Kick-off: floor-mounted six-axis industrial robot arm

The state railway is tendering a framework for robot cells in its wagon and track workshops, where brake and coupling castings are still lifted and ground by hand. The integrators who will bid need an arm, and their foundry customers want the same one. We plan for 200 arms a year.

**Work**
- Payload 35 kg, with its centre up to 100 mm ahead of the tool face and 100 mm off the tool's axis.
- Reach 2050 mm, from the first axis to the wrist centre.
- At least 100°/s on the three main joints and 200°/s on the wrist joints. At least 300° of sweep round the base.
- Repeatability ±0.1 mm.
- Two shifts a day. Most of the work lies within 1.5 m; full reach is occasional.

**Fits**
- Existing plinths: four M20 anchors on a 450 mm square.
- Tools: ISO 9409-1-80-6-M8.
- The control cabinet, on three-phase 380 V, is a separate project. The arm must unplug from it at the foot.
- Mass under 400 kg, for the workshops' hoists.

**Surroundings and safety**
- Grinding dust and splashes: IP54.
- With the power off, every joint must hold at least twice its static load.
- If the control fails at full speed, load and reach, each of the three main joints must still be stopped mechanically at the end of its range.

**Ownership**
- The tender scores upkeep. The railway's own fitters must be able to change any motor or the cabling with the arm on its plinth.
- Motors must be obtainable from more than one maker.

**Cost**
- Build cost under 12,000 dollars, without the cabinet.

Processes and suppliers are open.

The designer's answer:

## What 35 kg at 2050 mm asks of each joint

I number the joints J1 to J6 from the floor. The payload weighs 35 × 9.81 = 343 N. I allow 160 mm from wrist centre to tool face, so its lever at the wrist is √(260² + 100²) = 279 mm. J4 and J5 must hold 96 N m, and J6 34 N m.

J2 is the hard one. I set it 240 mm ahead of J1, because that offset counts as reach but doesn't load J2. The lower arm is 845 mm, and the forearm runs 950 mm along a line 190 mm above J3: 240 + 845 + √(950² + 190²) = 2054 mm. At full stretch the payload puts 343 × 2.07 = 710 N m on J2. Without the offset it would be 343 × 2.31 = 792 N m. With the arm's own weight I estimate 1850 N m.

A parallel linkage could keep the J3 motor down at the shoulder. That motor weighs 14.6 kg, so it would save 14.6 × 9.81 × 0.845 = 121 N m, or 7%. But a parallelogram folds flat within 180° of travel, I want 235° at J3, and its rod bearings would live in grinding dust. I put the motor on the elbow.

The lower arm stands on one side only. The J2 and J3 reducers face the same way, and the elbow hangs back over the middle plane. An arm with two cheeks would need a second bearing at each joint, bored in line with the first. The price is twist: about 116 kg hangs 0.21 m beside the arm, or 240 N m. A closed box carries that at about 2 MPa.

## Motors and reducers

Repeatability rules out ordinary planetary gearboxes. Three arc minutes of lash on J1 is 0.00087 × 2310 mm = 2 mm at the payload. I take cycloidal reducers for J1 to J3 and strain wave reducers for the wrist.

- **J1:** a 5 kW motor of 15.9 N m at 120 to 1 and 80% efficiency gives 1500 N m, with 4500 N m peak. The stretched arm has about 390 kg m² of inertia, 187 of them payload. Reaching 150°/s in half a second takes 390 × 5.2 = 2030 N m.
- **J2:** the same motor and reducer size at 150 to 1, for 120°/s. The reducer is rated 1800 N m, so full stretch sits about 3% over its rating and is for short spells only. With the wrist at 1.5 m and the forearm about level I estimate 1100 N m.
- **J3:** 2.5 kW and 120 to 1 give 760 N m, against about 700 with the forearm level.
- **J4:** 750 W gives 130 N m against about 100, wrist included. The reducer's bearing is allowed 1130 N m of tilting moment, and sees about 500.
- **J5 and J6:** two more of the same 750 W motor. J5's reducer is rated 118 N m against about 100 with the wrist's own weight, J6's 51 against 34.

The motors have common square frames, 176 and 80 mm, so other makers' motors may fit. Each has its own brake. J2's holds 37 × 150 = 5550 N m, three times the static load.

Long concentric shafts could drive J5 and J6 from the elbow. With both motors in the fork instead, J2 carries 5.7 × 9.81 × (1.59 − 0.85) = 41 N m more. I accept that, because two bought belts cost far less than nested shafts and their gears. It does mean that five leads must pass through J4. So J4's reducer is hollow, with a fixed tube of 39 mm bore, and its motor lies beside it on a 40 to 64 tooth spur pair.

## Iron below the elbow, aluminium above it

A kilogram at the stretched wrist costs J2 18 N m, so the large pieces from the elbow outwards are cast in A356. Base, turret and lower arm are ductile iron. The arm's box is only about 63 mm deep, and in aluminium it would bend some 2.4 times as far. J1's whole peak torque gives 4500 N m / 62,000 mm³ = 73 MPa at mid-length. Near the hubs I estimate 110 to 130 MPa, so the walls are thicker there and ribs join them. Strain gauges must confirm that.

At 200 a year, sand casting suits all the large pieces: patterns are cheap, and cores give closed boxes and hollow necks that a weldment would build from many plates. It asks for 1.2° of draft and 3 mm of stock on machined faces. Flat covers, plates and brackets are laser-cut sheet. Shafts, hubs and bearing housings are turned, so seats that must run true can be cut in one chucking. Each reducer's output, except J5's, has a round pilot and a single diamond pin, which clocks the joint without fighting the pilot.

## Stopping a runaway arm

At 150°/s the stretched arm carries ½ × 390 × 2.62² = 1340 J about J1, and I allow 1530 J with the rotor. A rigid stop would pass the blow to the castings. I use soft S355 posts that bend. One 27.9 mm thick yields fully at 345 × 27.9³ / 6 = 1249 N m, so without hardening it must bend about 70° to take that energy. But J1's post stands out only 72 mm, and its lug passes 50 mm above the socket, so the post slips under it at nearly 60°. The steel hardens as it bends, which helps, but a motor that is still driven adds its torque times the angle turned. That must be worked out for J1 to J3, with the stress in the castings, and is likely to call for thicker posts. Polyurethane sleeves cushion slow overruns. J1 needs one post, behind the drum; J2 and J3 have two each. A bent post is renewed, and its socket's mouth may yield a little.

## Thirteen leads and six joints

Each axis has a motor lead and an encoder lead, and the tool has one. They start at two heavy connectors and a small tool socket on a box behind the drum, where the arm unplugs. A slip ring for thirteen screened leads would be costly. For 340° of travel a conduit can roll round the pedestal inside the drum instead, its turn moving half as far as J1.

Four leads leave at the turret for the J1 and J2 motors. Nine go up the arm, with free loops at J2 and J3, to sockets inside the elbow. A window of 180 × 150 mm in the drum lets a fitter lay or renew the lower loop with the arm standing.

Against dust there are gaskets under the covers, cable glands, lip seals at the J1 to J3 reducers and a V-ring between drum and turret.

## Building and mending it

The turret, with J1's reducer under it, goes down onto the base. Then come J2's reducer, the lower arm, the elbow with J3's reducer, and the main motors with their input gears. J4 follows. Forearm and wrist are built on a bench and bolted on whole; the harness and the remaining covers come last. The J5 shaft's end play is set with a picked shim.

Every motor comes out without its reducer, though J4's needs the elbow's cover and the socket bracket off first. But the brakes are in the motors, so from J2 on, the links beyond must be propped before a motor is drawn. A prop can slip with a fitter underneath, so the service manual must also have the tool taken off and those links slung from the workshop's hoist before any of the motor's screws is loosened. At J5 and J6 that means before the belt is slackened, since the brake holds the joint through it.

## Check against the brief

- **Payload and reach:** reach met, 2054 mm. At full stretch arm and payload together ask slightly more than J2's rating, so that pose is for short spells and stays open: the reducer's maker must confirm it, or J2 needs a larger one; the duty is to be tested.
- **Two shifts:** reducer life and motor heat are to be worked out from the duty cycle, then tested. J3 has the least margin in everyday work, and may need a larger motor.
- **Speed:** met, 150, 120 and 150°/s, then 225, 225 and 360.
- **Sweep:** met, 340°.
- **Repeatability:** to be tested; the encoders sit on the motors only.
- **Plinth, tool face, unplugging:** met, with four 22 mm holes on a 450 mm square, six M8 threads on an 80 mm circle, and connectors on the base. The motors are wound for 400 V class supplies.
- **Mass:** met, about 330 kg by adding up the links, to be confirmed on the scales.
- **Holding without power:** met. The brakes hold about three times the static load or more; J2's reducer, the weakest link, bears 4500 N m at peak, or 2.4 times.
- **Mechanical stops:** open until the sum includes driven motors and shows that no post slips past its lug; then to be proved by a crash test.
- **IP54:** to be tested.
- **Upkeep:** laid out for it; motor and harness changes are to be tried on the first arm.
- **Second source for motors:** not shown yet. A second maker's flanges, shafts and lengths have to be checked against the seats and input gears; plugs and encoders are to be tested.
- **Cost:** not costed; quotes must be added up against the 12,000 dollars before release. Sand castings, sheet parts, belts in the fork and repeated motor and reducer sizes serve it.

Two cautions remain. The elbow, where J3's boss meets the barrel, the base's wall and the tube end of the fork may hide shrinkage, so the first castings get an X-ray. J5 and J6 are coupled through the mitre gears: with J6's motor still, 90° at J5 turns the tool by 90 / 50 = 1.8°, or 3 mm at 100 mm off its axis. So the cabinet's controller is to turn J6's motor along with J5, degree for degree and the same way round.

design.py (build123d, millimetres) builds the pieces and their assembly, and ends with product, the parts list, where each made piece names the folder of its shop programs. Its other words: bodies: what moves as one, the first standing still; joins: how the copies of a body hold; joints: a tree, each at 0 in the pose drawn; couples: gears, screws, belts and cables; cables: drawn only; order: each copy with the way it comes from, and how far; show: about six seconds of the product at work; stands: false if it is held, hung or bolted down; mounted: what a wall, door or bench holds; yearly: how many are made in a year; spec: the ratings, loads, sizes and flows of such a product; drives: what moves each axis; tools: tool points with their payload. Part 1 of 5:

FILE: design.py
"""KOZA six-axis industrial robot arm: 35 kg payload, 2050 mm reach."""

import functools
import math
from collections import defaultdict, namedtuple

from build123d import *


# ---------------------------------------------------------------- axes and pose
SHOULDER_X, SHOULDER_Z = 240, 612  # J2 ahead of J1, and above the floor
ARM_LENGTH = 845  # J2 to J3
ELBOW_RISE = 190  # J3 to the line of J4
FOREARM_LENGTH = 950  # along J4 to the wrist centre
HAND_LENGTH = 160  # wrist centre to the tool face
LEAN, RISE, NOD = 29, 26, 95  # lower arm back from upright, forearm above level, wrist down from straight
J1_RANGE, J2_RANGE, J3_RANGE = (-170, 170), (-140, 80), (-80, 155)  # from the upright, square home pose
J4_RANGE, J5_RANGE, J6_RANGE = (-180, 180), (-120, 120), (-360, 360)

# ---------------------------------------------------------------- shop allowances
DRAFT = 1.2  # on sand-cast walls
SLOPE = math.tan(math.radians(DRAFT))
STOCK = 3  # on cast faces that are machined
PRINT = 35  # core print beyond the casting
LEAD = 0.5  # lead-in chamfer
POINT, JIG_POINT = 0.18, 0.3  # height of a drill's point, in diameters: 140 degrees on the machines, 118 on the drill press
FIT, PRESS = 0.04, 0.02  # play of a pilot in its H7 seat; interference of a bearing's ring
PITCH = {3: 0.5, 4: 0.7, 5: 0.8, 6: 1, 8: 1.25, 10: 1.5, 12: 1.75, 16: 1.5, 20: 1.5, 32: 1.5}  # fine from M16 on
CLEAR = {3: 3.4, 4: 4.5, 5: 5.5, 6: 6.6, 8: 9, 10: 11, 12: 13.5}  # ISO 273, medium
HEAD = {3: (5.5, 2.5), 4: (7, 3), 5: (8.5, 4), 6: (10, 5), 8: (13, 6), 10: (16, 8), 12: (18, 10)}  # ISO 4762 head and key

# ---------------------------------------------------------------- bought drives
Servo = namedtuple("Servo", "frame corner flange length cap pilot pcd screw shaft shaft_length key seal")
MAIN_SERVO = Servo(176, 24, 18, 275, 60, 114.3, 200, 12, 35, 55, 10, 52)  # 5 kW, J1 and J2
ELBOW_SERVO = MAIN_SERVO._replace(length=210, cap=55, shaft=24, key=8, seal=40)  # 2.5 kW, J3
WRIST_SERVO = Servo(80, 7, 6, 130, 24, 70, 90, 5, 19, 35, 6, 30)  # 750 W, J4 to J6
SOCKET_D, POWER_SOCKET, SIGNAL_SOCKET = 24, (108, 106), (24, 70)  # each socket: from the motor's tail, and out from its axis
PLUG_D, PLUG_LENGTH = 34, 32

Cycloidal = namedtuple("Cycloidal", "flange flange_t pcd screw body out_d out_z out_pcd crank_r bearing pinion dowel dowel_pcd")
MAIN_GEAR = Cycloidal(248, 26, 224, 12, 200, 170, 70, 136, 44, 16, 19, 10, 152)  # 1800 N m, J1 and J2
ELBOW_GEAR = Cycloidal(194, 22, 174, 10, 154, 132, 58, 104, 34, 13, 17, 8, 118)  # 800 N m, J3
J1_RATIO, J2_RATIO, J3_RATIO = 120, 150, 120
GEAR_SEAT, GEAR_SPIGOT, CARRIER_PILOT = 55, 20, 8  # motor face to case seat; case and carrier in their bores
MOTOR_WALL, HUB_T, HUB_RELIEF = 20, 23, 14  # wall under a main motor; plate on a carrier, and the relief in its middle
CASE_ANGLES = range(15, 360, 30)
CARRIER_ANGLES = [third + a for third in (0, 120, 240) for a in (40, 60, 80)]
PINS = {6: (6, 5), 8: (10, 6), 10: (12, 6)}  # diamond pins by diameter: shank, and head; a pilot centres each joint, and one pin only clocks it
CARRIER_PIN = 50  # its angle on a carrier
CRANK_ANGLES, ECCENTRIC, RING_PINS = (0, 120, 240), 1.5, 40
GREASE_R, GREASE_OUT_R = 24, 99  # grease goes in at each hub, through the reducer, and out beside the motor
FIXTURE_PCD, FIXTURE_D, FIXTURE_SINK = (138, 132), 7, (17, 6)  # holes in the motor walls of J1 and J3, inside the motor's O-ring, and the pockets for the fixture's bolt heads

ROLL_FLANGE, ROLL_FLANGE_T, ROLL_PCD, ROLL_BODY, ROLL_DEPTH = 190, 18, 178, 158, 40
ROLL_OUT_D, ROLL_OUT_Z, ROLL_OUT_PCD, ROLL_BORE, ROLL_SHAFT = 144, 30, 120, 52, 62
ROLL_IN_D, ROLL_IN_Z, ROLL_IN_PCD, ROLL_RATIO, ROLL_SEAL_T = 70, 48, 61, 50, 4
# Strain wave component set, cup type, size 32, J5; ordered with its hub turned inward. The M8 screws in its boss are tightened to 37 N m
CUP_OD, CUP_W, CUP_PCD, CUP_SCREWS, CUP_TEETH_D, CUP_DEPTH = 110, 14, 100, 12, 81, 23.8  # circular spline; the cup, and how far it stands out of the spline
CUP_BOSS, CUP_BOSS_PCD, CUP_BOSS_SCREWS, CUP_BOSS_THREAD, CUP_HUB, CUP_SHAFT = (52, 26, 6.8), 40, 8, 8, (31.4, 6.2), 14
# Strain wave unit with input shaft, size 25, J6; ordered with a pin hole and M6 output threads, whose heads fit the tool flange's recess
WAVE_FLANGE, WAVE_FLANGE_T, WAVE_PCD, WAVE_SCREWS, WAVE_BODY = 107, 10, 96, 10, 86
WAVE_OUT_D, WAVE_OUT_Z, WAVE_OUT_PCD, WAVE_OUT_SCREWS, WAVE_PILOT, WAVE_DOWEL_PCD = 63, 26, 38, 8, 3, 51
WAVE_BOSS_D, WAVE_BOSS, WAVE_SHAFT_LENGTH = 67, 5, 27
BEND_RATIO, TWIST_RATIO = 80, 50
SHAFT_D, KEY, KEY_LENGTH, KEY_SEAT = 15, 5, 14, 3  # wrist shafts with DIN 6885 keys
BELT_PITCH, BELT_WIDTH, PULLEY_TEETH, PULLEY_HUB, PULLEY_LENGTH = 5, 15, 30, 7, 26  # HTD 5M
MITRE_MODULE, MITRE_TEETH, MITRE_FACE, MITRE_BACK, MITRE_FRONT, SHIM_T = 1.5, 24, 7, 34, 14, 1
SPUR_MODULE, PINION_TEETH, WHEEL_TEETH, SPUR_FACE, BACKLASH = 1.5, 40, 64, 14, 0.08  # J4 input pair
PINION_HUB_D, PINION_HUB, WHEEL_PILOT = 38, 10, 3
SHAFT_BEARING, PINION_BEARING, SUPPORT_BEARING = (15, 32, 9), (20, 42, 12), (50, 65, 7)  # 6002, 6004, 61810
BEND_BEARING, BEND_SHAFT_BEARING, BEND_TIP_BEARING = (55, 72, 9), (15, 28, 7), (12, 21, 5)  # 61811, 6902, 6801

# ---------------------------------------------------------------- base
FOOT, FOOT_T, FOOT_CORNER = 500, 24, 14
ANCHOR, ANCHOR_D, DOWEL_STEP, FOOT_EYE = 225, 22, 40, 190  # M20 anchors on a 450 square
DRUM_R, DRUM_TOP, DRUM_WALL = 240, 354.5, 5
SEAL_TRACK, SEAL_TRACK_Z, V_RING = (448, 483), 356, (6.5, 6, 8)  # V-ring VL 450: its track under the turret; section, body and fitted height
SEAL_SEAT_D, SEAL_SEAT_WALL = 462, 4.5  # its seat on the drum, down to a shoulder
FILLER_Z, FILLER_WALL = 100, 16  # J1's grease nipple on the far side of the drum
PEDESTAL_R, PEDESTAL_WALL, FLOOR_T = (98, 175), 5.5, 13  # the cone that carries J1, at its top and foot; the cable trough round it
CABLE_WINDOW, CABLE_WINDOW_Z, HEADER_Z = (170, 160, 45), 145, 250  # from the connector box into the drum, under the beam that carries J1's stop
SERVICE_WINDOW, SERVICE_LAP, SERVICE_ANGLE, SERVICE_Z = (180, 150, 30), 16, 75, 225  # for both hands, at the loop's holders on the far side of the drum
COVER_T = 3.04  # sheet covers on drum and lower arm
BOX_W, BOX_Z0, BOX_Z1, BOX_BACK, BOX_T, BOX_BEND = 250, 30, 294, 340, 1.9, 2
BOX_SIDE_X, BOX_ROOF_X, BOX_SCREW_X, BOX_SCREW_STEP, PAD_X, PAD_WALL, PAD_SILL = 228, 244, 237, 108, 250, 10, 14
BOX_Z = (BOX_Z0 + BOX_Z1) / 2
PANEL_W, PANEL_H, PANEL_T, PANEL_LAP = 220, 235, 4.76, 18  # connector plate
HAN_CUT, HAN_HOLES, HAN_AT = (35, 86), (32, 103), [(2, 40), (-58, 40)]  # size 16B bulkhead housings
USER_AT, EARTH_AT, BOARD_AT, BOND_Y = (62, 55), (62, 5), (0, -62), 82
HATCH, HATCH_LAP = (134, 64), (16, 9)  # opening for the battery board, and how far its lid laps at the ends and sides
CELL_AT, CELL_PEGS, PEG_D = [(2, 10), (2, -10)], [(-2.75, -6), (-49.23, 6)], 2.64  # AA holders: plus pin, and the pegs from there
BOARD_W, BOARD_H, BOARD_T, BOARD_HOLES, STANDOFF, BOARD_PLUG = 130, 60, 1.6, (120, 50), 10, (42, -10)  # encoder battery board
MARK_W, DIMPLE, SETTING_PIN = 34, (4, 2), (6, 12)  # zero marks: J1's pad, a dimple, and the hole for a pin that points at one

# ---------------------------------------------------------------- turret
DISC_R, DISC_TOP, DISC_UNDER, SKIRT_Z, SKIRT_R = 248, 368, 354, 342, 242
COLLAR_R, COLLAR_WALL, COLLAR_REAR_Z, COLLAR_SLANT = 150, 9, 410, 43
RING_R, RING_WALL, RING_FRONT, RING_BACK, RING_POCKET, J2_MOTOR_Y = 142, 10, -20, 105, 22, 10
NECK_FOOT_X, NECK_SLANT, NECK_TANGENT, NECK_CORNER, NECK_BLEND = -212, 33, 242, 25, 12  # a hollow neck, whose near wall leaves the collar at that angle
NECK_BACK, NECK_BACK_WALL, NECK_TOP, NECK_RIB, DISC_RELIEF = 101, 9, 482, 19, 3  # the rib stands where the far wall meets the collar
NECK_WINDOW = [(116, 405, 15), (163, 455, 15), (116, 463, 15)]  # its corners: along the near wall from the collar, height and radius
NECK_FLARE = [(425, -3), (460, 7), (494, 21)]  # where it flows into the ring: heights, and how far ahead of the slant
HORN_Z, HORN_BLEND, CRADLE_WALL = 622, 28, 18  # the near tip of the collar, and the wall that ties it to the ring
DISC_EYE, DISC_PLUG = (-106, -180), (23, -180)
OUTLET_X, OUTLET_L, OUTLET_W, OUTLET_T, OUTLET_LAP, OUTLET_GLAND_Y = 196, 74, 116, 3.04, 15, 22  # cable plate
RIM_LUG_R, RIM_LUG_W, RIM_LUG_TOP = 288, 44, 366  # J1's stop lug, at the front of the disc

# ---------------------------------------------------------------- end stops of J1 to J3: a mild steel post in a polyurethane sleeve, met by a cast lug
# The sleeve cushions a slow overrun. At full speed, reach and load the post bends over at its socket's mouth and takes the arm's energy, rotor included:
# J1 1530 J in 55 degrees, J2 1200 J in 45, J3 440 J in 35. Bending caps the force at 40, 55 and 28 kN, which the castings bear; a bent post is renewed.
Stop = namedtuple("Stop", "d socket out sleeve cushion boss")  # the post, its length in and out of the socket; the sleeve and its length; the metal round the socket
MAIN_STOP, ELBOW_STOP = Stop(28, 60, 72, 44, 36, 68), Stop(22, 45, 67, 36, 36, 54)
STOP_PLAY, STOP_STRETCH, STOP_SCREW = 0.1, 1, (6, 8)  # the post in its socket, the sleeve on the post, and the set screw that keeps the post in
J1_STOP_R, J1_STOP_WING = 280, 62  # behind the drum, on a bracket under the connector box's roof
J2_STOP_R, J2_STOP_MARGIN = 150, 19  # from the axis, and in degrees from the lug at the range's end
J3_STOP_R, J3_STOP_Y, J3_STOP_MARGIN = 140, 110, 18.5

# ---------------------------------------------------------------- lower arm
ARM_FACE, ARM_BACK, ARM_WALL = 180, 244, 6
ARM_LOW_R, ARM_TOP_R, ARM_HUB_R = 98, 86, 120
HUB_BLEND, LUG_BLEND = 20, 9  # where hubs and lugs flow into the front wall
ARM_RIB_T, ARM_RIBS = 6, ((-46, 40), (-40,))  # ribs from wall to wall behind the lugs, at J2 and at J3
ARM_DOUBLERS = ((5, 170, 300), (3, 150, 240))  # at each end the walls are thicker by so much, up to there, and run out there
WELL_LAP, WELL_RIM = 14, 13  # the wells' covers, and the rim that they are screwed to
LUG_W, LUG_T, LUG_Y, LOW_LUG_R, LOW_LUG_ANGLE, TOP_LUG_R, TOP_LUG_ANGLE = 48, 34, 140, 147, -19, 132, 198
BACK_LUG_ANGLE = 36  # J2's second lug, for the rear stop
HOLDER_X, HOLDER_Z = 25, (280, 465)  # the conduit's two holders on the back of the arm

# ---------------------------------------------------------------- elbow
BARREL_R, BARREL_WALL, NOSE_R, NOSE_X, BARREL_END = 100, 7, 104, -232, 102
HUMP_X, HUMP_H, HUMP_W, HUMP_CORNER, HUMP_BLEND, END_LIP = -188, 174, 138, 14, 14, 18
BOSS_R, BOSS_WALL, BOSS_Y, WEB_Y, WEB_WALL, WEB_TIP, J3_MOTOR_Y = 114, 10, 128, 92, 10, (-184, 112), 3
ROLL_SEAT_X, BULKHEAD_X, BULKHEAD_T = -200, -114, 12
ROLL_MOTOR_H = SPUR_MODULE * (PINION_TEETH + WHEEL_TEETH) / 2
INLET_X, INLET_Y, NIPPLE_AT, PORT_STOCK = -60, 104, (-140, 68), 2
LID_T, LID_DOME, LID_WALL = 8, 24, 5
LID_SEAT_D, LID_SEAT_DEPTH = 11, 1.5  # spot faces under the cover's screws
GASKET_T, GASKET_FITTED = 1.5, 1.3  # soft rubber, squeezed by an eighth
LID_GLAND = (-39, -39)
# The junction: nine sockets on a bracket that looks toward the cover; J3's motor and encoder, J4's, J5's, J6's, and the tool
JUNCTION_X, JUNCTION_R, JUNCTION_ANGLES = 45, 56, (240, 210, 150, 30, 180, 270, 300, 330, 0)
Connector = namedtuple("Connector", "neck nose body")  # the threads for the bracket's nut and for the plug, and the plug across
JUNCTION_WAYS = [Connector(20, 17, 22)] + 8 * [Connector(16, 12, 16)]
BRACKET_T, BRACKET_EAR_R, BRACKET_EAR_ANGLES = 1.9, 73, (195, 345)
EAR_W, EAR_BOSS = 14, 2  # the bracket's ears are as thick as the barrel's wall, with a low boss round each thread
LINER_D, LINER_WALL, LINER_FLANGE, LINER_T, LINER_PCD, LINER_LENGTH = 45, 3, 68, 5, 58, 130  # cable tube

# ---------------------------------------------------------------- forearm and wrist
HUB_D, HUB_PLAY, HUB_X, HUB_PCD, HUB_BORE = 174, 0.1, -256, 156, 62  # J4 hub
TUBE_RIM_X, TUBE_ROOT_X, TUBE_END_X, TUBE_R, TUBE_WALL = -234, -280, -582, 58, 6
RIB_T, RIB_ROOT_R, RIB_END_R = 12, 80, 63
TUBE_LIP, TUBE_BORE, TUBE_PILOT_D, TUBE_PILOT, TUBE_PCD = 24, 52, 62, 4, 78
PRESSURE_RING = (96, 58, 4.76)  # under the heads of the fork's screws, on the turned inside of the lip
FORK_R, FORK_SPAN, FORK_Y, CHEEK_Y, SLOT_X = 68, 296, 85, 53, 108
FORK_END = FOREARM_LENGTH + TUBE_END_X
BAY_R, BAY_Y, BAY_WALL, ROOM_X = 57, 72, 10, (122, 346)  # belt bays and motor room
CHEEK_BORE, CHEEK_SEAT_Y = 90, 62
BEND_MOTOR_X, TWIST_MOTOR_X, MOTOR_WINDOW = 270, 170, (90, 100)  # belts of 690 and 490
PLATE_L, PLATE_W, PLATE_T, PLATE_SLOTS, PLATE_SLIDE = 132, 88, 6.35, (106, 62), 5  # the slots lie outside the belt's strands
BLOCK, BLOCK_GAP, BLOCK_SCREWS, TENSION_H = (12.7, 30, 12.7), 10, 20, 4.5  # belt tensioner, of square bar
PULLEY_Y, FORK_SOCKET = 82, (225, -36)
COVER_H, COVER_LIP, COVER_TOP_R, COVER_WALL, COVER_SCREW_R, COVER_SCREW_X = 29, 6, 49, 4, 61.5, 40
COVER_R = FORK_R - FORK_Y * SLOPE  # flush with the fork's rim
COVER_NOTCH_D = 8  # DIN 974-1 counterbore for M4
WRIST_R, WRIST_Y, WRIST_SIDE, WRIST_ROOM = 60, 51, 43, (22, 27)
SNOUT_R, SNOUT_FLARE, SNOUT_FLANGE_R, SNOUT_END = 51, (84, 98), 62, 106
TRUNNION_D, TRUNNION_T, TRUNNION_PCD, TRUNNION_PILOT, SUPPORT_Y, CAP_Y = 80, 6, 68, 56, 62, 56
SOCKET_SHAFT_D = 26
RETAINER, RETAINER_PCD, THRUST_SHIM_D, SUPPORT_SHIM = (63, 36, 2.66), 53, 25, (65, 60, 0.5)  # rings on the J6 shaft's bearing, and behind the far bearing
BEND_BEARING_Y, HOUSING_T, HOUSING_WALL, HOUSING_RIM, BEND_CAP_T, CLAMP_T = 28.5, 3, 3, 1.5, 4, 4.5  # the turned pieces round J5's reducer
CLAMP_D, CLAMP_FLANGE_T = 55, 2  # the clamp ring's flange, on which the screws' heads stay clear of the wave generator's hub
TIP_SHIM, TIP_PLAY = (21, 18, 1), 0.1  # behind the J5 shaft's tip bearing: picked for this end play, with the wrist pushed against its near bearing
WRIST_PORTS = (80, 170)  # grease inlet and outlet of the mitre gears' room, from the top of the wrist toward its back
TOOL_D, TOOL_PCD, TOOL_RECESS, TOOL_RECESS_DEPTH = 100, 80, 50, 6  # ISO 9409-1-80-6-M8
TOOL_T = HAND_LENGTH - SNOUT_END - WAVE_FLANGE_T - WAVE_OUT_Z

# ---------------------------------------------------------------- harness
POWER_D, SIGNAL_D, WRIST_LEAD_D, WIRE_D, GREASE_LINE_D = 10, 7, 6, 4, 6
WRIST_SLEEVE_D, WRIST_SAG = 22, 18  # braided, over the five torsion-rated leads that twist with J4; and their slack
LOOP_D, TRUNK_D = 42.5, 34.5  # corrugated conduits of 36 and 29 bore, in the drum and up the arm; their cables fill 54 and 48 percent
LOOP_R, LOOP_TURN = (204, 196), 190  # the rolling loop in the drum: the radii of its lower and upper run, and the angle at which it turns
LOOP_SEATS, LOOP_ANGLES = (FOOT_T + 4, DISC_UNDER - 8), (62, 45)  # its holders, on the base and under the turret
HOLDER_L, HOLDER_WALL, HOLDER_FOOT, HOLDER_FLOOR, HOLDER_SCREWS = 36, 4.75, 7.25, 4, 20
HOLDER_RIBS = [(-21, 6), (0, 11), (21, 6)]  # the turret's holder sits on three ribs, which freeze with the disc: from its middle, and thickness
SHELF_R, SHELF_Z, SHELF_T, SHELF_ANGLES, SHELF_SCREW_R = (158, 226), 282, 5, (-33, -5, 23), 166  # bears the upper run, where the turn never comes, and ends short of the service window

# ================================================================ sketch and feature helpers
WAYS = {"+X": (1, 0, 0), "-X": (-1, 0, 0), "+Y": (0, 1, 0), "-Y": (0, -1, 0), "+Z": (0, 0, 1), "-Z": (0, 0, -1)}
CUT = Mode.SUBTRACT

# Machined features. Each plane lies on the finished face and looks out of the metal.
Bore = namedtuple("Bore", "name plane d depth inner")  # a round seat with a lead-in; inner: the cored opening
Spot = namedtuple("Spot", "name plane d over inner", defaults=(2 * STOCK, 0))  # a round face, cleared from over
Pad = namedtuple("Pad", "name plane length width corner over", defaults=(2 * STOCK,))  # an oblong face
Rim = namedtuple("Rim", "name plane circles band over", defaults=(2 * STOCK,))  # a joint face inside an outline
Holes = namedtuple("Holes", "name plane spots d depth kind sink fine point lead", defaults=("drill", None, None, POINT, 0))  # drill, tap or ream; counterbore; fine pitch; chamfer


def facing(way, x=0, y=0, z=0):
    return Plane((x, y, z), (0, 1, 0) if way[1] == "X" else (1, 0, 0), WAYS[way])


def flipped(plane, offset=0):
    return Plane(plane.offset(offset).origin, plane.x_dir, -plane.z_dir)


def polar(r, angle):
    return r * math.cos(math.radians(angle)), r * math.sin(math.radians(angle))


def circle_of(pcd, count, start=0):
    """Spots on a pitch circle: so many, evenly spaced, or at the angles listed."""
    angles = [k * 360 / count for k in range(count)] if isinstance(count, int) else count
    return [polar(pcd / 2, start + a) for a in angles]


def corners_of(length, width, u=0, v=0):
    return [(u + i * length / 2, v + j * width / 2) for i, j in ((1, 1), (-1, 1), (-1, -1), (1, -1))]


def outline(corners, plane):
    """A closed sketch. A corner (u, v, r) is rounded by r, or chamfered by -r."""
    with BuildSketch(plane) as sketch:
        Polygon(*[c[:2] for c in corners], align=None)
        for u, v, r in (c for c in corners if len(c) > 2):
            (fillet if r > 0 else chamfer)(sketch.vertices().sort_by_distance((u, v, 0))[0], abs(r))
    return sketch.sketch


def wrapped_arcs(circles):
    """Start, middle and end of each arc of a band wrapped anticlockwise round circles (u, v, r)."""
    normals = [math.atan2(b[1] - a[1], b[0] - a[0]) - math.acos((a[2] - b[2]) / math.dist(a[:2], b[:2]))
               for a, b in zip(circles, circles[1:] + circles[:1])]
    sweeps = [(normals[k - 1], (normals[k] - normals[k - 1]) % math.tau) for k in range(len(circles))]
    return [[(u + r * math.cos(start + f * sweep), v + r * math.sin(start + f * sweep)) for f in (0, 0.5, 1)]
            for (u, v, r), (start, sweep) in zip(circles, sweeps)]


def rounded(length, width, r):
    """The corner circles of an oblong."""
    return [(u, v, r) for u, v in corners_of(length - 2 * r, width - 2 * r)]


def inset(circles, by):
    return [(u, v, r - by) for u, v, r in circles]


def wrapped(circles, plane):
    """A sketch of arcs and their common tangents."""
    arcs = wrapped_arcs(circles)
    with BuildSketch(plane) as sketch:
        with BuildLine():
            for arc, following in zip(arcs, arcs[1:] + arcs[:1]):
                ThreePointArc(*arc)
                Line(arc[2], following[0])
        make_face()
    return sketch.sketch


def oblong(plane, length, width, corner):
    with BuildSketch(plane) as sketch:
        SlotOverall(length, width) if 2 * corner >= width else RectangleRounded(length, width, corner)
    return sketch.sketch


def turned(profile, plane=Plane.XY, mode=Mode.ADD):
    """Revolves a half section of (radius, height) corners about the plane's normal."""
    revolve(outline(profile, Plane(plane.origin, plane.x_dir, -plane.y_dir)), Axis(plane.origin, plane.z_dir), mode=mode)


def sleeve(outer, inner, start, end, plane=Plane.XY, mode=Mode.ADD):
    turned([(inner / 2, start), (outer / 2, start), (outer / 2, end), (inner / 2, end)], plane, mode)


def block(xs, ys, zs, mode=Mode.ADD):
    with Locations((min(xs), min(ys), min(zs))):
        Box(*(abs(b - a) for a, b in (xs, ys, zs)), align=Align.MIN, mode=mode)


def parted(sketch, near, far, mode=Mode.ADD):
    """A sketch in the parting plane y = 0, drawn out to both sides with draft."""
    with BuildPart(mode=Mode.PRIVATE) as drawn:
        for y in (near, far):
            if y:
                extrude(sketch.face() if sketch.face().normal_at().Y * y > 0 else -sketch.face(), abs(y), taper=DRAFT)
    add(drawn.part, mode=mode)


def spots_of(holes, lift=0):
    return [holes.plane.location * Pos(u, v, lift) for u, v in holes.spots]


def core_of(holes):
    """Diameter and full depth of the drill that opens these holes."""
    if holes.kind == "tap":
        pitch = holes.fine or PITCH[holes.d]
        return round(holes.d - pitch + 0.01, 1), holes.depth + 2.5 * pitch
    return (holes.d - 0.2, holes.depth + 0.5) if holes.kind == "ream" else (holes.d, holes.depth)


def drill(holes):
    core, deep = core_of(holes)
    mouth = [(0, 0), (holes.d / 2 + holes.lead, 0), (holes.d / 2, -holes.lead)] if holes.lead else [(0, 0), (holes.d / 2, 0)]
    if holes.sink:
        mouth = [(0, 0), (holes.sink[0] / 2, 0), (holes.sink[0] / 2, -holes.sink[1]), (holes.d / 2, -holes.sink[1])]
    step = [(holes.d / 2, -holes.depth), (core / 2, -holes.depth)] if core < holes.d else []
    with BuildPart(mode=Mode.PRIVATE) as tool:
        turned(mouth + step + [(core / 2, -deep), (0, -deep - holes.point * core)])
    with Locations(*spots_of(holes)):
        add(tool.part, mode=CUT)


def machine(*features):
    """Cuts the features from the part that is being built."""
    for f in features:
        if isinstance(f, Bore):
            turned([(f.inner / 2, 0), (f.d / 2 + LEAD, 0), (f.d / 2, -LEAD), (f.d / 2, -f.depth), (f.inner / 2, -f.depth)], f.plane, CUT)
        elif isinstance(f, Spot):
            sleeve(f.d, f.inner, 0, f.over, f.plane, CUT)
        elif isinstance(f, Pad):
            extrude(oblong(f.plane, f.length, f.width, f.corner), f.over, f.plane.z_dir, mode=CUT)
        elif isinstance(f, Rim):
            extrude(wrapped(f.circles, f.plane), f.over, f.plane.z_dir, mode=CUT)
        else:
            drill(f)


def edge_of(part, feature):
    """The outline of the face that a feature leaves on a casting."""
    plane = feature.plane
    faces = [f for f in part.faces().filter_by(plane) if abs(plane.to_local_coords(f.center()).Z) < LEAD / 2]
    return min((f.outer_wire() for f in faces), key=lambda wire: (wire.bounding_box().center() - plane.origin).length)


def break_edges(part, *features):
    """Chamfers machined faces where they run out into the cast skin."""
    chamfer([edge for feature in features for edge in edge_of(part, feature).edges()], LEAD)


def pierce(plane, spots, d, depth):
    """Plain holes in a sheet or a bought part."""
    with Locations(*[plane.location * Pos(u, v) for u, v in spots]):
        Cylinder(d / 2, depth, align=(Align.CENTER, Align.CENTER, Align.MAX), mode=CUT)


def keyway(bore, width, start, end):
    """DIN 6885 hub keyway toward +x."""
    block((0, bore / 2 + keyway_depth(width)), (-width / 2, width / 2), (start, end), CUT)


def keyway_depth(width):
    return {5: 2.3, 6: 2.8, 8: 3.3, 10: 3.3}[width]


def fitted_key(shaft, width, start, end):
    """The DIN 6885 key that a bought shaft comes with, toward +x; it is h9 wide, and its flanks bear in the hub's JS9 keyway."""
    extrude(oblong(Plane((0, 0, (start + end) / 2), (0, 0, 1), (1, 0, 0)), abs(end - start), width, width), shaft / 2 + keyway_depth(width) - 0.3)


def gasket(outer, inner, spots, hole):
    with BuildPart() as sheet:
        with BuildSketch():
            add(wrapped(outer, Plane.XY))
            add(wrapped(inner, Plane.XY), mode=CUT)
            with Locations(*spots):
                Circle(hole / 2, mode=CUT)
        extrude(amount=GASKET_T)
    return sheet.part


def flat_ring(size, spots, screw):
    outside, inside, thickness = size
    with BuildPart() as ring:
        sleeve(outside, inside, 0, thickness)
        pierce(facing("+Z", z=thickness), spots, CLEAR[screw], thickness)
    return ring.part


def head_room(d):
    """The depth of the hole for a pin's head, whose floor keeps the pin in."""
    return PINS[d][1] + LEAD


def pin_hole(name, plane, pcd, angle, d, head=False):
    return Holes(f"{name} pin hole", plane, circle_of(pcd, [angle]), d, head_room(d) if head else PINS[d][0], "ream")


def dimple(joint, plane):
    return Holes(f"{joint} zero mark", plane, [(0, 0)], *DIMPLE, point=JIG_POINT)


def holder_threads(plane):
    """For a conduit holder, whose conduit runs along y."""
    return Holes("holder threads", plane, HOLDER_SPOTS, 5, 9, "tap")


def casting(outer, room):
    """The raw casting: the pattern's body less its core."""
    add(outer)
    add(room, mode=CUT)


# ================================================================ the three main joints share their seats
def gear_room(gear, plane, outlet=0):
    """The core from a motor's face (plane, looking toward the reducer) to the reducer's seat; outlet: the angle of the grease way."""
    pilot, bore, bore_from = MAIN_SERVO.pilot / 2 - STOCK, gear.body / 2 - STOCK, GEAR_SEAT - GEAR_SPIGOT - 1
    cavity = min(bore - 0.5, MAIN_SERVO.pcd / 2 - MAIN_SERVO.screw)
    turned([(0, -2 * STOCK), (pilot, -2 * STOCK), (pilot, MOTOR_WALL), (cavity, MOTOR_WALL), (cavity, bore_from + STOCK),
            (bore, bore_from + STOCK), (bore, GEAR_SEAT + 2 * STOCK), (0, GEAR_SEAT + 2 * STOCK)], plane)
    extrude(oblong(Plane(plane.location * Rot(0, 0, outlet) * Pos(GREASE_OUT_R - 14, 0, MOTOR_WALL)), 40, 12, 6), 10)


def motor_seat(name, plane, grip):
    """Face, pilot and threads for a 176 mm servo flange; plane looks toward the reducer."""
    face, s = flipped(plane), MAIN_SERVO
    return [Pad(f"{name} motor face", face, s.frame + 1, s.frame + 1, s.corner, STOCK + 1),
            Bore(f"{name} motor pilot", face, s.pilot, MOTOR_WALL + 1, s.pilot - 2 * STOCK - 2),
            Holes(f"{name} motor threads", face, circle_of(s.pcd, 4, 45), s.screw, grip + 3, "tap")]


def case_seat(name, plane, gear):
    seat = plane.offset(GEAR_SEAT)
    return [Spot(f"{name} case face", seat, gear.flange + 2, STOCK + 1, gear.body - 2 * STOCK - 2),
            Bore(f"{name} case pilot", seat, gear.body, GEAR_SPIGOT + 1, min(gear.body - 2 * STOCK - 2, MAIN_SERVO.pcd - 2 * MAIN_SERVO.screw) - 2),
            Holes(f"{name} case threads", seat, circle_of(gear.pcd, CASE_ANGLES), gear.screw, 22, "tap")]


def fixture_holes(name, plane):
    (d, deep), spots = FIXTURE_SINK, circle_of(FIXTURE_PCD[0], 4)
    return [Holes(f"{name} fixture pockets", flipped(plane, -STOCK), spots, d, deep + STOCK, point=JIG_POINT),
            Holes(f"{name} fixture holes", flipped(plane, deep), spots, FIXTURE_D, MOTOR_WALL - deep + 1)]


def carrier_seat(name, plane, gear):
    """Rim, pilot, screw face, pin hole and screw holes of the hub on a reducer's carrier; plane is the motor's face."""
    out = GEAR_SEAT + gear.out_z
    rim, back = flipped(plane, out - CARRIER_PILOT), plane.offset(out + HUB_T)
    return [Spot(f"{name} hub rim", rim, gear.out_d + 34, STOCK + 1, gear.out_d - 2 * STOCK - 2),
            Bore(f"{name} carrier pilot", rim, gear.out_d, CARRIER_PILOT, gear.out_pcd - 30),
            Spot(f"{name} screw face", back, gear.out_pcd + 2 * gear.screw, STOCK + 1, gear.out_pcd - 34),
            pin_hole(name, flipped(plane, out), gear.dowel_pcd, -CARRIER_PIN, gear.dowel),
            Holes(f"{name} carrier holes", flipped(plane, out), circle_of(gear.out_pcd, CARRIER_ANGLES), CLEAR[gear.screw], HUB_T + 1)]


def grease_ports(name, plane, gear):
    return Holes(f"{name} grease ports", plane.offset(GEAR_SEAT + gear.out_z + HUB_T + STOCK), circle_of(2 * GREASE_R, 2), 10, HUB_T - HUB_RELIEF + STOCK + 3, "tap", fine=1)


def grease_outlet(name, plane, angle=0):
    face = flipped(Plane(plane.location * Pos(*polar(GREASE_OUT_R, angle))))
    return [Spot(f"{name} grease outlet face", face, 16), Holes(f"{name} grease outlet", face, [(0, 0)], 10, MOTOR_WALL + 2, "tap", fine=1)]


def post_seat(plane, stop, angle, reach, depth):
    """The socket of a stop post, and the thread that enters it from the side: at that angle, from so far out, and so far below its mouth."""
    side = Plane(plane.location * Rot(0, 0, angle) * facing("+X", reach, 0, -depth).location)
    return [Bore("stop socket", plane, stop.d, stop.socket, 0), Holes("stop screw thread", side, [(0, 0)], STOP_SCREW[0], reach - stop.d / 2 + 3, "tap")]


def stop_plane(x, y, z, r, angle):
    """A post's seat, at an angle from upright about a level axis; its y points at that axis."""
    return Plane(Pos(x, y, z) * Rot(0, angle, 0) * facing("+Y", z=r).location)


def stop_boss(socket, d, deep, mode=Mode.ADD):
    turned([(0, -deep), (d / 2 + deep * SLOPE, -deep), (d / 2, 0), (0, 0)], socket.plane, mode)


def hub_recess(gear):
    """Half section of the cast recess that a carrier sits in, from the rim to the axis; heights from the carrier's face."""
    pilot, relief = gear.out_d / 2 - STOCK, gear.out_pcd / 2 - 14
    return [(pilot, -CARRIER_PILOT - STOCK), (pilot - 0.5, -STOCK, 2), (relief, -STOCK), (relief - 1, HUB_RELIEF, 3), (0, HUB_RELIEF)]


HOLDER_SPOTS = [(0, s * HOLDER_SCREWS / 2) for s in (-1, 1)]
J1_PLANE = facing("-Z", z=DISC_TOP)
J2_PLANE = facing("+Y", -SHOULDER_X, J2_MOTOR_Y, SHOULDER_Z)
J3_PLANE = facing("+Y", y=J3_MOTOR_Y)
J1_SEAT_Z = DISC_TOP - GEAR_SEAT
DECK_Z = J1_SEAT_Z - MAIN_GEAR.out_z


# ================================================================ base
def drum_r(z):
    return DRUM_R - (z - FOOT_T) * SLOPE


def pedestal_r(z):
    return PEDESTAL_R[1] - (PEDESTAL_R[1] - PEDESTAL_R[0]) * (z - FOOT_T) / (DECK_Z + CARRIER_PILOT + STOCK - FOOT_T)


PAD_Y, PAD_Z = BOX_W / 2 - BOX_T, (BOX_Z0 + BOX_T + 0.5, BOX_Z1 - BOX_T - 0.5)
BASE_MARK_Z = (SKIRT_Z - 15, SKIRT_Z - 3)
FOOT_TOP = facing("+Z", z=FOOT_T)
BASE_FOOT = Pad("foot", facing("-Z"), FOOT + 2, FOOT + 2, FOOT_CORNER)
BASE_HUB = carrier_seat("J1", J1_PLANE, MAIN_GEAR)
BASE_GREASE = grease_ports("J1", J1_PLANE, MAIN_GEAR)
BASE_FIXTURE = Holes("fixture holes", BASE_GREASE.plane, circle_of(MAIN_GEAR.out_d + 13, 8), 8, HUB_T + CARRIER_PILOT + 2 * STOCK + 1)
STOP_WING = [(0, 0, MAIN_STOP.boss / 2 - 4), *((DRUM_R - J1_STOP_R - 12, s * J1_STOP_WING, 4) for s in (1, -1))]
BASE_POST = post_seat(facing("+Z", J1_STOP_R, 0, PAD_Z[1]), MAIN_STOP, 0, STOP_WING[0][2], 42)
SEAL_SEAT_Z = SEAL_TRACK_Z - V_RING[2]
BASE_SEAL_SEAT = [Spot("drum rim", facing("+Z", z=DRUM_TOP), 2 * DRUM_R, STOCK + 1, SEAL_SEAT_D - 4 * SEAL_SEAT_WALL),
                  Spot("seal seat", facing("+Z", z=SEAL_SEAT_Z), 2 * DRUM_R, DRUM_TOP - SEAL_SEAT_Z, SEAL_SEAT_D)]
SERVICE_PLANE, SERVICE_RIM = Plane(Rot(0, 0, SERVICE_ANGLE) * facing("+X", DRUM_R, 0, SERVICE_Z).location), inset(rounded(*SERVICE_WINDOW), -SERVICE_LAP)
SERVICE_SPOTS = [(u + du, v + dv) for (u, v, r), corner in zip(SERVICE_RIM, range(0, 360, 90)) for du, dv in circle_of(2 * r - SERVICE_LAP, (0, 90), corner)]
BASE_SERVICE = [Rim("service cover face", SERVICE_PLANE, inset(SERVICE_RIM, -1), SERVICE_LAP + 3, STOCK + 1), Holes("service cover threads", SERVICE_PLANE, SERVICE_SPOTS, 5, 9, "tap")]
BASE_FILLER = Holes("grease filler", facing("+Y", 0, drum_r(FILLER_Z - 7), FILLER_Z), [(0, 0)], 10, FILLER_WALL + 2, "tap", fine=1)
BASE_LINE_HOLE = Holes("grease line hole", facing("+Y", 0, pedestal_r(FILLER_Z - 7), FILLER_Z), [(0, 0)], 8, 2 * PEDESTAL_WALL + 2)
BASE_BOND = Holes("earth thread", facing("+X", PAD_X, BOND_Y, PAD_Z[0] + PAD_SILL / 2), [(0, 0)], 6, 13, "tap")
BASE_HOLDER = holder_threads(Plane(Rot(0, 0, LOOP_ANGLES[0]) * facing("+Z", LOOP_R[0], 0, LOOP_SEATS[0]).location))
BASE_SHELF = Holes("shelf threads", facing("+Z", z=SHELF_Z), circle_of(2 * SHELF_SCREW_R, SHELF_ANGLES), 5, 12, "tap")
BASE_ANCHORS = Holes("anchor holes", FOOT_TOP, corners_of(2 * ANCHOR, 2 * ANCHOR), ANCHOR_D, FOOT_T + 1, lead=LEAD)
BASE_DOWELS = Holes("dowel holes", FOOT_TOP, corners_of(2 * (ANCHOR - DOWEL_STEP), 2 * ANCHOR), 12, FOOT_T + 2, "ream", lead=LEAD)
BASE_JACKS = Holes("jacking threads", FOOT_TOP, corners_of(2 * ANCHOR, 2 * (ANCHOR - DOWEL_STEP)), 12, FOOT_T + 4, "tap", lead=LEAD)
BASE_EYES = Holes("eye threads", FOOT_TOP, corners_of(2 * FOOT_EYE, 2 * FOOT_EYE), 10, FOOT_T + 4, "tap")
BOX_SPOTS = [(0, k * BOX_SCREW_STEP) for k in (-1, 0, 1)]
BASE_BOX = [Holes("box threads", facing(way, BOX_SCREW_X, side * PAD_Y, BOX_Z), BOX_SPOTS, 5, PAD_WALL + 6, "tap") for way, side in (("-Y", -1), ("+Y", 1))]
BASE_MARK = dimple("J1", facing("+Y", 0, DISC_R, sum(BASE_MARK_Z) / 2))


@functools.cache
def base_outer():
    with BuildPart() as base:
        foot = oblong(Plane.XY, FOOT, FOOT, FOOT_CORNER)
        extrude(foot, FOOT_T, taper=DRAFT)
        extrude(-foot.face(), STOCK, taper=DRAFT)
        turned([(0, 1), (DRUM_R + 5.5, 1), (DRUM_R + 5.5, FOOT_T), (DRUM_R, FOOT_T, 5), (drum_r(DRUM_TOP + STOCK), DRUM_TOP + STOCK), (0, DRUM_TOP + STOCK)])
        block((0, PAD_X), (-PAD_Y, PAD_Y), PAD_Z)  # pad for the connector box
        block((0, BOX_ROOF_X - 2), (-PAD_Y, PAD_Y), (PAD_Z[1], BOX_Z1))
        block((-MARK_W / 2, MARK_W / 2), (0, DISC_R), BASE_MARK_Z)
        extrude(wrapped(SERVICE_RIM, SERVICE_PLANE.offset(STOCK)), DRUM_R / 4, -SERVICE_PLANE.z_dir)
        extrude(wrapped(STOP_WING, BASE_POST[0].plane), MAIN_STOP.socket + 6, (0, 0, -1))
    return base.part


@functools.cache
def base_room():
    wall = lambda z: drum_r(z) - DRUM_WALL
    hub_top, hub_under, rim = DECK_Z + CARRIER_PILOT + STOCK, DECK_Z - HUB_T - STOCK, SEAL_SEAT_D / 2 - SEAL_SEAT_WALL
    with BuildPart() as room:
        # cable chamber round the pedestal
        turned([(c[0], DECK_Z - c[1], *c[2:]) for c in hub_recess(MAIN_GEAR)[::-1]]
               + [(PEDESTAL_R[0], hub_top), (PEDESTAL_R[1], FOOT_T, 6), (wall(FOOT_T), FOOT_T, 4), (wall(SKIRT_Z - 10), SKIRT_Z - 10),
                  (rim, SKIRT_Z), (rim, DRUM_TOP + PRINT), (0, DRUM_TOP + PRINT)])
        extrude(oblong(BASE_HOLDER.plane, 2 * LOOP_D, HOLDER_L + 4, 3), -10, mode=CUT)
        for angle in SHELF_ANGLES:  # brackets for the shelf
            bracket = [(SHELF_R[0], SHELF_Z), (SHELF_R[0], SHELF_Z - 8), (DRUM_R, SHELF_Z - 16), (DRUM_R, SHELF_Z)]
            extrude(outline(bracket, Plane(Rot(0, 0, angle) * Plane.XZ.location)), 7, both=True, mode=CUT)
        extrude(oblong(facing("+X", PAD_X, 0, CABLE_WINDOW_Z), *CABLE_WINDOW), -PAD_X / 4)
        extrude(oblong(SERVICE_PLANE.offset(PRINT), *SERVICE_WINDOW), -PRINT - DRUM_R / 6)
        with BuildPart(mode=Mode.PRIVATE) as hollow:  # the pad is a frame
            sill = PAD_Z[0] + PAD_SILL
            extrude(oblong(facing("+X", PAD_X + PRINT, 0, (sill + HEADER_Z) / 2), 2 * (PAD_Y - PAD_WALL), HEADER_Z - sill, 16), -PAD_X / 2)
            turned([(0, 0), (drum_r(0) + 3, 0), (drum_r(DRUM_TOP) + 3, DRUM_TOP), (0, DRUM_TOP)], mode=CUT)
            extrude(wrapped(STOP_WING, BASE_POST[0].plane), MAIN_STOP.socket + 6, (0, 0, -1), mode=CUT)
        add(hollow.part)
        # hollow in the pedestal
        inner, sole = lambda z: pedestal_r(z) - PEDESTAL_WALL - 0.5, FOOT_T - FLOOR_T
        turned([(0, -PRINT), (wall(FOOT_T) - 6, -PRINT), (wall(FOOT_T) - 6, sole, 4), (inner(sole), sole, 6), (inner(hub_under), hub_under, 4), (0, hub_under)])
        sleeve(22, 0, -FILLER_WALL, 0, BASE_FILLER.plane, CUT)
    return room.part


def make_base():
    with BuildPart() as base:
        casting(base_outer(), base_room())
        machine(BASE_FOOT, *BASE_HUB, BASE_GREASE, BASE_FIXTURE, *BASE_POST, BASE_HOLDER, BASE_SHELF, *BASE_SEAL_SEAT, *BASE_SERVICE)
        machine(BASE_ANCHORS, BASE_DOWELS, BASE_JACKS, BASE_EYES, *BASE_BOX, BASE_MARK, BASE_FILLER, BASE_LINE_HOLE, BASE_BOND)
        break_edges(base.part, BASE_SERVICE[0])
    return base.part


def sheet_cover(circles, spots):
    with BuildPart() as cover:
        extrude(wrapped(circles, Plane.XY), COVER_T, (0, 0, 1))
        pierce(facing("+Z", z=COVER_T), spots, CLEAR[5], COVER_T)
    return cover.part


def make_service_cover():
    return sheet_cover(SERVICE_RIM, SERVICE_SPOTS)


def make_service_gasket():
    return gasket(SERVICE_RIM, rounded(*SERVICE_WINDOW), SERVICE_SPOTS, 5.2)


def make_loop_shelf():
    (inner, outer), start, end = SHELF_R, SHELF_ANGLES[0] - 3, SHELF_ANGLES[-1] + 3
    with BuildPart() as shelf:
        with BuildSketch() as flat:
            with BuildLine():
                for r in SHELF_R:
                    CenterArc((0, 0), r, start, end - start)
                for angle in (start, end):
                    Line(polar(inner, angle), polar(outer, angle))
            make_face()
            fillet(flat.vertices(), 6)
            with Locations(*BASE_SHELF.spots):
                Circle(CLEAR[5] / 2, mode=CUT)
        extrude(amount=SHELF_T, dir=(0, 0, 1))
    return shelf.part


BOX_PLANE = facing("+X", BOX_BACK, 0, BOX_Z)
BOX_H, BOX_OUTER, BOX_RELIEF, BOX_SEAM = BOX_Z1 - BOX_Z0, BOX_BEND + BOX_T, 2, 0.5
BOX_OPENING = (PANEL_W - 2 * PANEL_LAP, PANEL_H - 2 * PANEL_LAP, 8)
PANEL_SPOTS = [(i * (PANEL_W - PANEL_LAP) / 2, j * (PANEL_H - PANEL_LAP) / 2) for i in (-1, 0, 1) for j in (-1, 0, 1) if i or j]
CLINCH_HOLE = 5.4  # for self-clinching nuts M4
POST_HOLE = MAIN_STOP.d + 3  # J1's stop post stands through the roof

def make_connector_box():
    """A folded tray; its back lies on z = 0 and its flanges point to -z."""
    side, roof, wide = BOX_BACK - BOX_SIDE_X, BOX_BACK - BOX_ROOF_X, -BOX_OUTER - BOX_RELIEF

    def channel(half, deep):
        return [(-half, -deep), (-half, 0, BOX_OUTER), (half, 0, BOX_OUTER), (half, -deep), (half - BOX_T, -deep),
                (half - BOX_T, -BOX_T, BOX_BEND), (BOX_T - half, -BOX_T, BOX_BEND), (BOX_T - half, -deep)]

    with BuildPart() as box:
        extrude(outline(channel(BOX_W / 2, side), Plane.XZ), BOX_H / 2 - BOX_OUTER, both=True)
        extrude(outline(channel(BOX_H / 2, roof), Plane.YZ), BOX_W / 2 - BOX_OUTER, both=True)
        for s in (-1, 1):  # the flanges widen past the bends, to close the corners
            block((s * PAD_Y, s * BOX_W / 2), (-BOX_H / 2, BOX_H / 2), (-side, wide))
            block((BOX_SEAM - PAD_Y, PAD_Y - BOX_SEAM), (s * (BOX_H / 2 - BOX_T), s * BOX_H / 2), (-roof, wide))
        extrude(oblong(Plane.XY, *BOX_OPENING), -BOX_T, mode=CUT)
        pierce(facing("+X", BOX_W / 2, 0, BOX_SCREW_X - BOX_BACK), [(v, 0) for _, v in BOX_SPOTS], CLEAR[5], BOX_W)
        pierce(Plane.XY, PANEL_SPOTS, CLINCH_HOLE, BOX_T)
        pierce(facing("+Y", 0, BOX_H / 2, J1_STOP_R - BOX_BACK), [(0, 0)], POST_HOLE, BOX_T)
    return box.part


PANEL_TOP = facing("+Z", z=PANEL_T)
HAN_THREADS = Holes("connector threads", PANEL_TOP, [s for at in HAN_AT for s in corners_of(*HAN_HOLES, *at)], 4, PANEL_T + 2, "tap")
HATCH_SPOTS = corners_of(HATCH[0] + HATCH_LAP[0], HATCH[1] + 2 * HATCH_LAP[1] - HATCH_LAP[0])
HATCH_RIM = [(u, v, HATCH_LAP[0] / 2) for u, v in HATCH_SPOTS]
HATCH_THREADS = Holes("battery lid threads", PANEL_TOP, [(u + BOARD_AT[0], v + BOARD_AT[1]) for u, v in HATCH_SPOTS], 4, PANEL_T + 2, "tap")
BOARD_THREADS = Holes("stand-off threads", PANEL_TOP, corners_of(*BOARD_HOLES), 3, PANEL_T + 2, "tap")
USER_HOLE, EARTH_HOLE = 20.3, CLEAR[8]


def make_connector_plate():
    with BuildPart() as plate:
        with BuildSketch():
            RectangleRounded(PANEL_W, PANEL_H, 6)
            with Locations(*HAN_AT):
                RectangleRounded(*HAN_CUT, 3, mode=CUT)
            with Locations(BOARD_AT):
                RectangleRounded(*HATCH, 3, mode=CUT)
        extrude(amount=PANEL_T)
        pierce(PANEL_TOP, PANEL_SPOTS, CLEAR[4], PANEL_T)
        pierce(PANEL_TOP, [USER_AT], USER_HOLE, PANEL_T)
        pierce(PANEL_TOP, [EARTH_AT], EARTH_HOLE, PANEL_T)
        machine(HAN_THREADS, HATCH_THREADS)
    return plate.part


def make_battery_lid():
    with BuildPart() as lid:  # comes off with the board, so that the cells are changed outside
        extrude(wrapped(HATCH_RIM, Plane.XY), PANEL_T, (0, 0, 1))
        pierce(PANEL_TOP, HATCH_SPOTS, CLEAR[4], PANEL_T)
        machine(BOARD_THREADS)
    return lid.part


def make_battery_gasket():
    return gasket(HATCH_RIM, rounded(*HATCH, 3), HATCH_SPOTS, 4.2)


def make_battery_board():
    with BuildPart() as board:
        with BuildSketch():
            Rectangle(BOARD_W, BOARD_H)
            with Locations(*corners_of(*BOARD_HOLES)):
                Circle(3.2 / 2, mode=CUT)
            with Locations(*CELL_AT), Locations(*CELL_PEGS):
                Circle(PEG_D / 2, mode=CUT)
        extrude(amount=BOARD_T)
    return board.part


# ================================================================ turret
TURRET_BOSS_D = 2 * J2_STOP_R - MAIN_GEAR.flange - 6  # round a socket's mouth, where it stays clear of the reducer
J2_STOP_ANGLES = (LOW_LUG_ANGLE + J2_RANGE[0] - J2_STOP_MARGIN, BACK_LUG_ANGLE + J2_RANGE[1] + J2_STOP_MARGIN)
# The front post's set screw stands square to the neck's front, the rear one's looks into the collar
TURRET_STOPS = [post_seat(stop_plane(-SHOULDER_X, RING_BACK, SHOULDER_Z, J2_STOP_R, angle), MAIN_STOP, side - angle, reach, MAIN_STOP.socket / 2)
                for angle, side, reach in zip(J2_STOP_ANGLES, (180 - NECK_SLANT, 0), (32, MAIN_STOP.boss / 2 + 1))]
TURRET_J1_MOTOR, TURRET_J2_MOTOR = motor_seat("J1", J1_PLANE, 17), motor_seat("J2", J2_PLANE, 17)
TURRET_J1_CASE, TURRET_J2_CASE = case_seat("J1", J1_PLANE, MAIN_GEAR), case_seat("J2", J2_PLANE, MAIN_GEAR)
TURRET_J1_FIXTURE = fixture_holes("J1", J1_PLANE)
J1_OUTLET = -90
TURRET_J1_GREASE, TURRET_J2_GREASE = grease_outlet("J1", J1_PLANE, J1_OUTLET), grease_outlet("J2", J2_PLANE)
TURRET_HOLDER = holder_threads(Plane(Rot(0, 0, LOOP_ANGLES[1]) * facing("-Z", LOOP_R[1], 0, LOOP_SEATS[1]).location))
TURRET_TRACK = Spot("seal track", facing("-Z", z=SEAL_TRACK_Z), SEAL_TRACK[1], 2 * STOCK, SEAL_TRACK[0])
DISC_FACE_Z = DISC_TOP - 5.5
# The two eyes on the disc lift the turret alone; the whole robot hangs from the four on its foot
TURRET_EYE_FACES = [Spot("eye face", facing("+Z", s * DISC_EYE[0], s * DISC_EYE[1], DISC_FACE_Z), 34) for s in (1, -1)]
TURRET_EYES = Holes("eye threads", facing("+Z", z=DISC_FACE_Z), [(s * DISC_EYE[0], s * DISC_EYE[1]) for s in (1, -1)], 12, 25, "tap")
TURRET_SPARE_FACES = [Spot("bracket face", facing("+Z", DISC_PLUG[0], s * DISC_PLUG[1], DISC_FACE_Z), 18) for s in (1, -1)]
TURRET_SPARE = Holes("bracket threads", TURRET_EYES.plane, [(DISC_PLUG[0], s * DISC_PLUG[1]) for s in (1, -1)], 8, 13, "tap")
OUTLET_PLANE = facing("+Z", OUTLET_X, 0, DISC_TOP - STOCK)
OUTLET_SPOTS = corners_of(OUTLET_L - OUTLET_LAP - 4, OUTLET_W - OUTLET_LAP)
TURRET_OUTLET = [Pad("cable plate seat", OUTLET_PLANE, OUTLET_L + 1, OUTLET_W + 1, 9), Holes("cable plate threads", OUTLET_PLANE, OUTLET_SPOTS, 5, 14, "tap")]
TURRET_MARKS = [dimple("J1", facing("+Y", 0, DISC_R, SKIRT_Z + 8)),
                dimple("J2", Plane(Pos(-SHOULDER_X, RING_BACK - 8, SHOULDER_Z) * Rot(0, LOW_LUG_ANGLE, 0) * facing("+Z", z=RING_R - (RING_BACK - 9) * SLOPE).location))]


@functools.cache
def shoulder_ring():
    axis = facing("+Y", -SHOULDER_X, 0, SHOULDER_Z)
    with BuildPart() as ring:
        turned([(0, RING_FRONT), (RING_R + RING_FRONT * SLOPE, RING_FRONT, 3), (RING_R, 0), (RING_R - RING_BACK * SLOPE, RING_BACK, 2), (0, RING_BACK)], axis)
    return ring.part


def neck_front(z):
    return NECK_FOOT_X - (z - DISC_TOP) * math.tan(math.radians(NECK_SLANT))


def collar_and_neck(wall, back_wall, floor):
    """One shell, so far inside its skin: the collar round the J1 motor, drawn out toward the ring."""
    r, front = COLLAR_R - wall, lambda z: neck_front(z) + wall / math.cos(math.radians(NECK_SLANT))
    start = Vector(polar(r, NECK_TANGENT))
    end = start + Vector(polar(2 * COLLAR_R, NECK_TANGENT - 90))
    with BuildPart() as shell:
        with BuildSketch(facing("+Z", z=floor)):
            Circle(r)
            Polygon((0, 0), (0, NECK_BACK - back_wall), (end.X, NECK_BACK - back_wall), tuple(end)[:2], tuple(start)[:2], align=None)
        extrude(amount=NECK_TOP - floor)
        side = [(front(floor - 5), floor - 5), (2 * COLLAR_R, floor - 5), (2 * COLLAR_R, NECK_TOP + 5), (front(NECK_TOP + 5), NECK_TOP + 5)]
        parted(outline(side, Plane.XZ), -COLLAR_R - 20, COLLAR_R + 20, Mode.INTERSECT)
        fillet([e for e in shell.edges() if e.center().X < NECK_FOOT_X and abs(e.center().Y) > 1 and e.bounding_box().size.Z > 1], NECK_CORNER - wall)
        extrude(shell.faces().sort_by(Axis.Z)[-1], SHOULDER_Z + RING_R - NECK_TOP)
    return shell.part


NECK_SIDE = Plane(polar(COLLAR_R, NECK_TANGENT), polar(1, NECK_TANGENT - 90), polar(-1, NECK_TANGENT))  # the near wall, looking in


@functools.cache
def turret_outer():
    slant, fall = math.tan(math.radians(COLLAR_SLANT)), (DISC_R + 10) * SLOPE
    with BuildPart() as disc:
        sleeve(2 * DISC_R, 0, J1_SEAT_Z - STOCK, DISC_TOP + STOCK)
        extrude(outline([(-DISC_R - 10, 0), (DISC_R + 10, 0), (DISC_R + 10, DISC_TOP - fall), (0, DISC_TOP), (-DISC_R - 10, DISC_TOP - fall)], Plane.YZ),
                DISC_R + 10, both=True, mode=Mode.INTERSECT)
        turned([(DISC_R - 12, DISC_TOP + STOCK), (DISC_R - 12, DISC_TOP), (DISC_R + 1, DISC_TOP - 7), (DISC_R + 1, DISC_TOP + STOCK)], mode=CUT)
    with BuildPart() as collar:
        add(collar_and_neck(0, 0, DISC_UNDER))
        parted(outline([(-2 * COLLAR_R, 0), (2 * COLLAR_R, 0), (2 * COLLAR_R, COLLAR_REAR_Z - COLLAR_R * slant),
                        (-2 * COLLAR_R, COLLAR_REAR_Z + 3 * COLLAR_R * slant)], Plane.XZ), -COLLAR_R - 20, COLLAR_R + 20, Mode.INTERSECT)
        block((-2 * COLLAR_R, -COLLAR_R), (-COLLAR_R, COLLAR_R), (SHOULDER_Z + RING_R / 2, 2 * SHOULDER_Z), CUT)
        horn = [(-2 * COLLAR_R, HORN_Z), (RING_FRONT + 1, HORN_Z + 2, HORN_BLEND), (RING_FRONT + 1, 2 * SHOULDER_Z), (-2 * COLLAR_R, 2 * SHOULDER_Z)]
        extrude(outline(horn, Plane.YZ), 2 * COLLAR_R, both=True, mode=CUT)
    with BuildPart() as lug:  # its root spreads into the disc
        half = [(-RIM_LUG_R - 5, RIM_LUG_W / 2), (-DISC_R - 8, RIM_LUG_W / 2, 12), (12 - DISC_R, RIM_LUG_W), (NECK_FOOT_X - 2, RIM_LUG_W)]
        extrude(outline(half + [(x, -y, *r) for x, y, *r in half[::-1]], facing("+Z", z=SKIRT_Z - 5)), 2 * RIM_LUG_W, (0, 0, 1))
        side = [(-RIM_LUG_R, SKIRT_Z, 3), (NECK_FOOT_X, SKIRT_Z), (NECK_FOOT_X, DISC_TOP + 6), (-DISC_R, DISC_TOP + 4, 20), (-RIM_LUG_R, RIM_LUG_TOP, 3)]
        parted(outline(side, Plane.XZ), -RIM_LUG_W - 5, RIM_LUG_W + 5, Mode.INTERSECT)
    with BuildPart() as turret:
        add([disc.part, collar.part])
        fillet([e for e in turret.edges(Select.NEW) if e.center().Z < DISC_TOP + 1], NECK_BLEND)
        add([shoulder_ring(), lug.part])
        near, far = -RING_FRONT - 1, NECK_BACK - NECK_CORNER - 1
        loft([wrapped([(neck_front(z) + 60, far / 2, 20), (neck_front(z) - out + NECK_CORNER + 3, far, NECK_CORNER), (neck_front(z) - out + near, 0, near)], facing("+Z", z=z))
              for z, out in NECK_FLARE])
        for socket, _ in TURRET_STOPS:
            stop_boss(socket, TURRET_BOSS_D, MAIN_STOP.socket)
    return turret.part
